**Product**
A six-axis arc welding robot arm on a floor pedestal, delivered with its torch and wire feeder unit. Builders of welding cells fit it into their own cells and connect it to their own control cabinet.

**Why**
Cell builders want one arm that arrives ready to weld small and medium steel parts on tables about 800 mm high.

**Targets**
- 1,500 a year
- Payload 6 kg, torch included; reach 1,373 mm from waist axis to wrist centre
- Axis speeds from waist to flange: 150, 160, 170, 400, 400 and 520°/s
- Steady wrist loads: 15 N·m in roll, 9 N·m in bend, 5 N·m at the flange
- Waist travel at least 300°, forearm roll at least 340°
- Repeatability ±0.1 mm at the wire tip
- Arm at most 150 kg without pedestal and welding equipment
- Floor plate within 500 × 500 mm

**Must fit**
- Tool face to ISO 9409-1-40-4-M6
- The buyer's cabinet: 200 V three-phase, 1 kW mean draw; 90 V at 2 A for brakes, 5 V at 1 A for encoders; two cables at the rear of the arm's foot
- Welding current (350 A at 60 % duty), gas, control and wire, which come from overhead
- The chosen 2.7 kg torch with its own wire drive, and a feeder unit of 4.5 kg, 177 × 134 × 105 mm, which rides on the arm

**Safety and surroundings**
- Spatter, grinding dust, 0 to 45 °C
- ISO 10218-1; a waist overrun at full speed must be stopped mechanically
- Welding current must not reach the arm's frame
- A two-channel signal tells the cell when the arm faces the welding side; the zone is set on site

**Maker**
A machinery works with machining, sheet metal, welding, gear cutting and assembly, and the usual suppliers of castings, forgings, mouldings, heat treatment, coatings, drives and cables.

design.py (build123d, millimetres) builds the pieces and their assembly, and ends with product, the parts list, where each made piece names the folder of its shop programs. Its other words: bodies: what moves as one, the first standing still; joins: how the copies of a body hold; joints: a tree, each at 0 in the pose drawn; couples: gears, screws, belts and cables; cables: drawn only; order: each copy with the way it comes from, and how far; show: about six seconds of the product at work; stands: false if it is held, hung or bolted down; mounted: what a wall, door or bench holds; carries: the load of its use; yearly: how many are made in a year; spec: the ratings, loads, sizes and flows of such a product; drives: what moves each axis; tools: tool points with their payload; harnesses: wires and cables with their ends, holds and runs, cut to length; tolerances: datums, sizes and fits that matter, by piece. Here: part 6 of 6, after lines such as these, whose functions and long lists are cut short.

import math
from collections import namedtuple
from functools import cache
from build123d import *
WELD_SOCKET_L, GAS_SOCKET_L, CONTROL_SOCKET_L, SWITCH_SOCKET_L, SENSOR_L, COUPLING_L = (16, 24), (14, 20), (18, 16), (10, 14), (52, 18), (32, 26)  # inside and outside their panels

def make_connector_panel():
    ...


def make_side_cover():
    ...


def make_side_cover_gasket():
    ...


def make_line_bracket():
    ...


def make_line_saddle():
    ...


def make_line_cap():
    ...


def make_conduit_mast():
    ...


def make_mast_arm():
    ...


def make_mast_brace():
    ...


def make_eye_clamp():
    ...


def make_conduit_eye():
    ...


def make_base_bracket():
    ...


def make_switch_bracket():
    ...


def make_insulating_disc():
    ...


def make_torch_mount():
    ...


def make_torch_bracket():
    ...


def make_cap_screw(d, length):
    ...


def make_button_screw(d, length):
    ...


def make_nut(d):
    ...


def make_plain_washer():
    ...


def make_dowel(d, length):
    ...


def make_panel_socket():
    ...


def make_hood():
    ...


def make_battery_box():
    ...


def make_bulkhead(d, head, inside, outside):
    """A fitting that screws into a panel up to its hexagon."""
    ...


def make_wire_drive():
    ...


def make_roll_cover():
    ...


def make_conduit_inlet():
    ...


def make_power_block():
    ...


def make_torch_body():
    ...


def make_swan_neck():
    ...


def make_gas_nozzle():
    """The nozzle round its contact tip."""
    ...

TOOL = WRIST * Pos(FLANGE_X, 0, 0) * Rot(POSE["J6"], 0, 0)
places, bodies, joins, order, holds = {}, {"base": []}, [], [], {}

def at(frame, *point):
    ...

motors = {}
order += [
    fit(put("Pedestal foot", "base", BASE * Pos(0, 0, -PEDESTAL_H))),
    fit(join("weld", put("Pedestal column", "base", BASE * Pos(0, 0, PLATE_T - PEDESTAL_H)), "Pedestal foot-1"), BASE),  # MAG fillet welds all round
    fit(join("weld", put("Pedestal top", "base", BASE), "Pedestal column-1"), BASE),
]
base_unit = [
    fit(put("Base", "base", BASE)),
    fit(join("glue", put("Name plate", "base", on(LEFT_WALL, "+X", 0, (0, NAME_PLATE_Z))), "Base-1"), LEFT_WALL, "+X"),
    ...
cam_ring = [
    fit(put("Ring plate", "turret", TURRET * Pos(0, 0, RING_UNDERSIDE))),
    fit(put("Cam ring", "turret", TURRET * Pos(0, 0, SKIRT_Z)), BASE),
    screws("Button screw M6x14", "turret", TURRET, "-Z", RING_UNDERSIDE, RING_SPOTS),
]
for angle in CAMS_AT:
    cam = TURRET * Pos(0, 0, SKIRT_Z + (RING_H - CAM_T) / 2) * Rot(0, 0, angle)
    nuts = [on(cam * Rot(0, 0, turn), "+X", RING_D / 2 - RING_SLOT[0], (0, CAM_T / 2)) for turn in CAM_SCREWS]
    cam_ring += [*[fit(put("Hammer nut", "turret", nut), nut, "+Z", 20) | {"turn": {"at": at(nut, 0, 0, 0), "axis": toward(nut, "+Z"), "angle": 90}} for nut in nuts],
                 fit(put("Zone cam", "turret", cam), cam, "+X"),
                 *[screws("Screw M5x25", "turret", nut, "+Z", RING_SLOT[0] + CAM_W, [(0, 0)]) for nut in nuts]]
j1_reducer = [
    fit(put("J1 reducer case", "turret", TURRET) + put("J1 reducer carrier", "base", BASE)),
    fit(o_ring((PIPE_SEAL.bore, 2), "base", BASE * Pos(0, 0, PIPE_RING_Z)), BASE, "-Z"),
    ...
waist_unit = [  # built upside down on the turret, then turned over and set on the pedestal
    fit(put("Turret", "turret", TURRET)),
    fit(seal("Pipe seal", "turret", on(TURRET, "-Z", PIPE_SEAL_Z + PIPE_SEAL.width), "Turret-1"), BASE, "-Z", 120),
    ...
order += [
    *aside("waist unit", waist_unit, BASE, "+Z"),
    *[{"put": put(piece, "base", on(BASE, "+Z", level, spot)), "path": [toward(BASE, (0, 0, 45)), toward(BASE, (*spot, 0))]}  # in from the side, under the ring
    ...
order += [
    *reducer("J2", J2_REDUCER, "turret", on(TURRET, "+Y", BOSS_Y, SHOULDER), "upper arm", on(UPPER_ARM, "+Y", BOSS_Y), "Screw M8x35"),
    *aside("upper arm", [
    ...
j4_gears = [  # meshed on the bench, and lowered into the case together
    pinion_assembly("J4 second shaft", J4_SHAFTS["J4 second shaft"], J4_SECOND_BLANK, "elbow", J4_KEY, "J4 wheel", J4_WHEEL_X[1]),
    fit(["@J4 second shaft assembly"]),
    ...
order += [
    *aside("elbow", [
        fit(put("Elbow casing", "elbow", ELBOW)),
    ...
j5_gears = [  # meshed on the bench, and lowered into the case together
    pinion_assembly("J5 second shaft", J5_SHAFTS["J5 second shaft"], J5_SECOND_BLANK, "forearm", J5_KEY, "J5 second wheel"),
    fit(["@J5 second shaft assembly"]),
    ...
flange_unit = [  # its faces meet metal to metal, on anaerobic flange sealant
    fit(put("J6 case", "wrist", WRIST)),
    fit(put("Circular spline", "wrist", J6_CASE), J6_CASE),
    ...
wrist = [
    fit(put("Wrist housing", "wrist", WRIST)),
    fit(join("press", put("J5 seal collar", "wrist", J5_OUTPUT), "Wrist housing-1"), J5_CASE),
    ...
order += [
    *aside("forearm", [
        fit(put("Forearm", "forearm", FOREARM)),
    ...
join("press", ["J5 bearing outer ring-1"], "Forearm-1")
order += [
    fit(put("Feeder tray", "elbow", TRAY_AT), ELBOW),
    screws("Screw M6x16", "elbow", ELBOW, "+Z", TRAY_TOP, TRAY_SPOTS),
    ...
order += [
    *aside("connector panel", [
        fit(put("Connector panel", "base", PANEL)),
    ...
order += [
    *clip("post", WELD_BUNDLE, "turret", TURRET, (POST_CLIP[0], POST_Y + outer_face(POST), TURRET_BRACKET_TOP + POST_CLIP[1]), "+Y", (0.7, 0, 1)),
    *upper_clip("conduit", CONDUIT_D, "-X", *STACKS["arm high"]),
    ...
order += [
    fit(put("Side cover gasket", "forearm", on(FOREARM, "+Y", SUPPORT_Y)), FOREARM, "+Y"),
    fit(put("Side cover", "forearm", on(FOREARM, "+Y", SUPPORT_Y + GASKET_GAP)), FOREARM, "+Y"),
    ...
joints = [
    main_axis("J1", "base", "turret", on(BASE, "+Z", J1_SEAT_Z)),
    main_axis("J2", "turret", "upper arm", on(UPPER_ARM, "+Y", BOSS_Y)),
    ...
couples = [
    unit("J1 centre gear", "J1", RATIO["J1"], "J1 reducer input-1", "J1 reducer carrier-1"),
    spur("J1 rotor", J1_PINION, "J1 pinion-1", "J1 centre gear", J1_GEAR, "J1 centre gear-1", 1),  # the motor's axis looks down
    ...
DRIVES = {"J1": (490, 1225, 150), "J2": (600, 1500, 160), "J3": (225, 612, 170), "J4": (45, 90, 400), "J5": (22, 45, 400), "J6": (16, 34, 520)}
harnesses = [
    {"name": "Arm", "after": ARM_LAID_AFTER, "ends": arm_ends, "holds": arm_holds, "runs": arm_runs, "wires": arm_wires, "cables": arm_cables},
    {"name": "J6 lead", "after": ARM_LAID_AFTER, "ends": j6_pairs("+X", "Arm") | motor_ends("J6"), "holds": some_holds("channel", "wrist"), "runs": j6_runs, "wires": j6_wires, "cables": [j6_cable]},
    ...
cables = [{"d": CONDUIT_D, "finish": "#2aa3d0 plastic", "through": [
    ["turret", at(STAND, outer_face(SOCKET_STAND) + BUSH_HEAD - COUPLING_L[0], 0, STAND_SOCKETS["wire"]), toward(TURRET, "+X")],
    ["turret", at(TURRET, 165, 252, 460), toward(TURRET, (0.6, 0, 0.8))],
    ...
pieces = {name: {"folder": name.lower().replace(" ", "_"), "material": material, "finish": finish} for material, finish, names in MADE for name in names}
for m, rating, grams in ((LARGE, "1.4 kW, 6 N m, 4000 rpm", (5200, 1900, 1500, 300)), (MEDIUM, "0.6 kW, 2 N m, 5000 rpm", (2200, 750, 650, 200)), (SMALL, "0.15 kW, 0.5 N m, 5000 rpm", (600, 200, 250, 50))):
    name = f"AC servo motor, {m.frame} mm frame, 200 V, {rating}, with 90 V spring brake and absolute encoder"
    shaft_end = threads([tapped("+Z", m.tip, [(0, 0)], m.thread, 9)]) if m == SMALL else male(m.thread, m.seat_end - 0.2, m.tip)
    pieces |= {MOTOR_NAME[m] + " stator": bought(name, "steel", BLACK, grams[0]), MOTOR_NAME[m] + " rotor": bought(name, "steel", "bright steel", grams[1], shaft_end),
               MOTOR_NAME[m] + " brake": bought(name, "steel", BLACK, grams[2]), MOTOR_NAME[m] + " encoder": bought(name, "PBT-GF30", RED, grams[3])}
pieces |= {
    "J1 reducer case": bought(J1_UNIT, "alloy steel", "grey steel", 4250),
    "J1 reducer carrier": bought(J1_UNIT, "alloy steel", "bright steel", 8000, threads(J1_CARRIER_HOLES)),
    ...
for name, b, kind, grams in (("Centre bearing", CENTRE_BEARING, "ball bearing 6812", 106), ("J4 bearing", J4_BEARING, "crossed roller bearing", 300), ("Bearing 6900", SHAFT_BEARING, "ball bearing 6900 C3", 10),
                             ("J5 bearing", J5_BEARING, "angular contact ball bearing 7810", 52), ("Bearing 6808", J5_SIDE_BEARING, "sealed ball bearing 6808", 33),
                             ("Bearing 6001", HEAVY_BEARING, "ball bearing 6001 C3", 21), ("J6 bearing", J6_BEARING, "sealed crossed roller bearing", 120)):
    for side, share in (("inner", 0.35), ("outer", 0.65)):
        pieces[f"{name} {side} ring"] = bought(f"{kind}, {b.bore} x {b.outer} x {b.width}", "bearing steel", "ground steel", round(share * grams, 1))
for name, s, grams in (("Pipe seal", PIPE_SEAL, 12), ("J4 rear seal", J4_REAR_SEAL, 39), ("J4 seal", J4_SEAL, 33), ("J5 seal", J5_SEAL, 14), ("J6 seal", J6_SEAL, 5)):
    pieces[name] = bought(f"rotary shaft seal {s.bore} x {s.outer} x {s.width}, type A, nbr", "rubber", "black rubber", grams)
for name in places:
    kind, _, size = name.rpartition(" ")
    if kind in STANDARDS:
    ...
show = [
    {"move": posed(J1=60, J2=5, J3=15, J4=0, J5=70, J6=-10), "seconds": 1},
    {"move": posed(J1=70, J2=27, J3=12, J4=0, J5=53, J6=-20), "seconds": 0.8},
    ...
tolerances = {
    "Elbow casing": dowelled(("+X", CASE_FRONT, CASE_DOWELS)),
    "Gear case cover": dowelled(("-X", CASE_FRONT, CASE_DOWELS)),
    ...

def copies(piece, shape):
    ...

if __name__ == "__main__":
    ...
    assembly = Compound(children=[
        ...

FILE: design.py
        *copies("Conduit mast", make_conduit_mast()),  # Conduit mast
        *copies("Mast arm", make_mast_arm()),  # Mast arm
        *copies("Mast brace", make_mast_brace()),  # Mast brace
        *copies("Eye clamp", make_eye_clamp()),  # Eye clamp
        *copies("Conduit eye", make_conduit_eye()),  # Conduit eye
        *copies("Line bracket", make_line_bracket()),  # Line bracket
        *copies("Line saddle", make_line_saddle()),  # Line saddle
        *copies("Line cap", make_line_cap()),  # Line cap
        *copies("Dowel 6x10", make_dowel(6, 10)),  # Dowel 6x10
        *copies("Insulating disc", make_insulating_disc()),  # Insulating disc
        *copies("Plain washer", make_plain_washer()),  # Plain washer
        *copies("Torch mount", make_torch_mount()),  # Torch mount
        *copies("Torch bracket", make_torch_bracket()),  # Torch bracket
        *copies("Button screw M5x16", make_button_screw(5, 16)),  # Button screw M5x16
        *copies("Roll cover", make_roll_cover()),  # Roll cover
        *copies("Wire drive", make_wire_drive()),  # Wire drive
        *copies("Screw M5x50", make_cap_screw(5, 50)),  # Screw M5x50
        *copies("Power block", make_power_block()),  # Power block
        *copies("Screw M4x20", make_cap_screw(4, 20)),  # Screw M4x20
        *copies("Torch body", make_torch_body()),  # Torch body
        *copies("Swan neck", make_swan_neck()),  # Swan neck
        *copies("Gas nozzle", make_gas_nozzle()),  # Gas nozzle
        *copies("Conduit inlet", make_conduit_inlet()),  # Conduit inlet
        *copies("Side cover gasket", make_side_cover_gasket()),  # Side cover gasket
        *copies("Side cover", make_side_cover()),  # Side cover
        *copies("Button screw M4x8", make_button_screw(4, 8)),  # Button screw M4x8
        *copies("Connector panel", make_connector_panel()),  # Connector panel
        *copies("Base bracket", make_base_bracket()),  # Base bracket
        *copies("Screw M5x10", make_cap_screw(5, 10)),  # Screw M5x10
        *copies("Weld socket", make_bulkhead(20, 27, *WELD_SOCKET_L)),  # Weld socket
        *copies("Weld socket nut", make_nut(20)),  # Weld socket nut
        *copies("Gas bulkhead", make_bulkhead(12, 16, *GAS_SOCKET_L)),  # Gas bulkhead
        *copies("Control socket", make_bulkhead(12, 16, *CONTROL_SOCKET_L)),  # Control socket
        *copies("Panel socket", make_panel_socket()),  # Panel socket
        *copies("Battery box", make_battery_box()),  # Battery box
        *copies("Screw M4x8", make_cap_screw(4, 8)),  # Screw M4x8
        *copies("Switch socket", make_bulkhead(12, 16, *SWITCH_SOCKET_L)),  # Switch socket
        *copies("Switch bracket", make_switch_bracket()),  # Switch bracket
        *copies("Zone switch", make_bulkhead(12, 17, *SENSOR_L)),  # Zone switch
        *copies("Hood", make_hood()),  # Hood
    ])

product = {
    "name": "Six-axis arc welding robot",
    "yearly": 1500,
    "pieces": pieces,
    "bodies": bodies,
    "joins": joins,
    "joints": joints,
    "couples": couples,
    "drives": [{"joint": axis, "by": [motors[axis]["stator"], motors[axis]["rotor"]], "rated": rated, "peak": peak, "speed": speed, "brake": True} for axis, (rated, peak, speed) in DRIVES.items()],
    "tools": [{"on": "Tool flange-1", "at": at(TOOL, 0, 0, 0), "payload_kg": 6}],
    "harnesses": harnesses,
    "cables": cables,
    "order": order,
    "tolerances": tolerances,
    "show": show,
    "stands": False,
    "mounted": ["Pedestal foot-1"],
    "carries": [{"on": ["Tool flange-1"], "newtons": 59}],
    "spec": {"grams": 135000 + 66000 + 13000,  # the arm; the pedestal, and the ring with the welding equipment, are estimates
             "volts": 200, "watts": 1000, "mates": [["Tool flange-1", "PCD 40"]]},
}
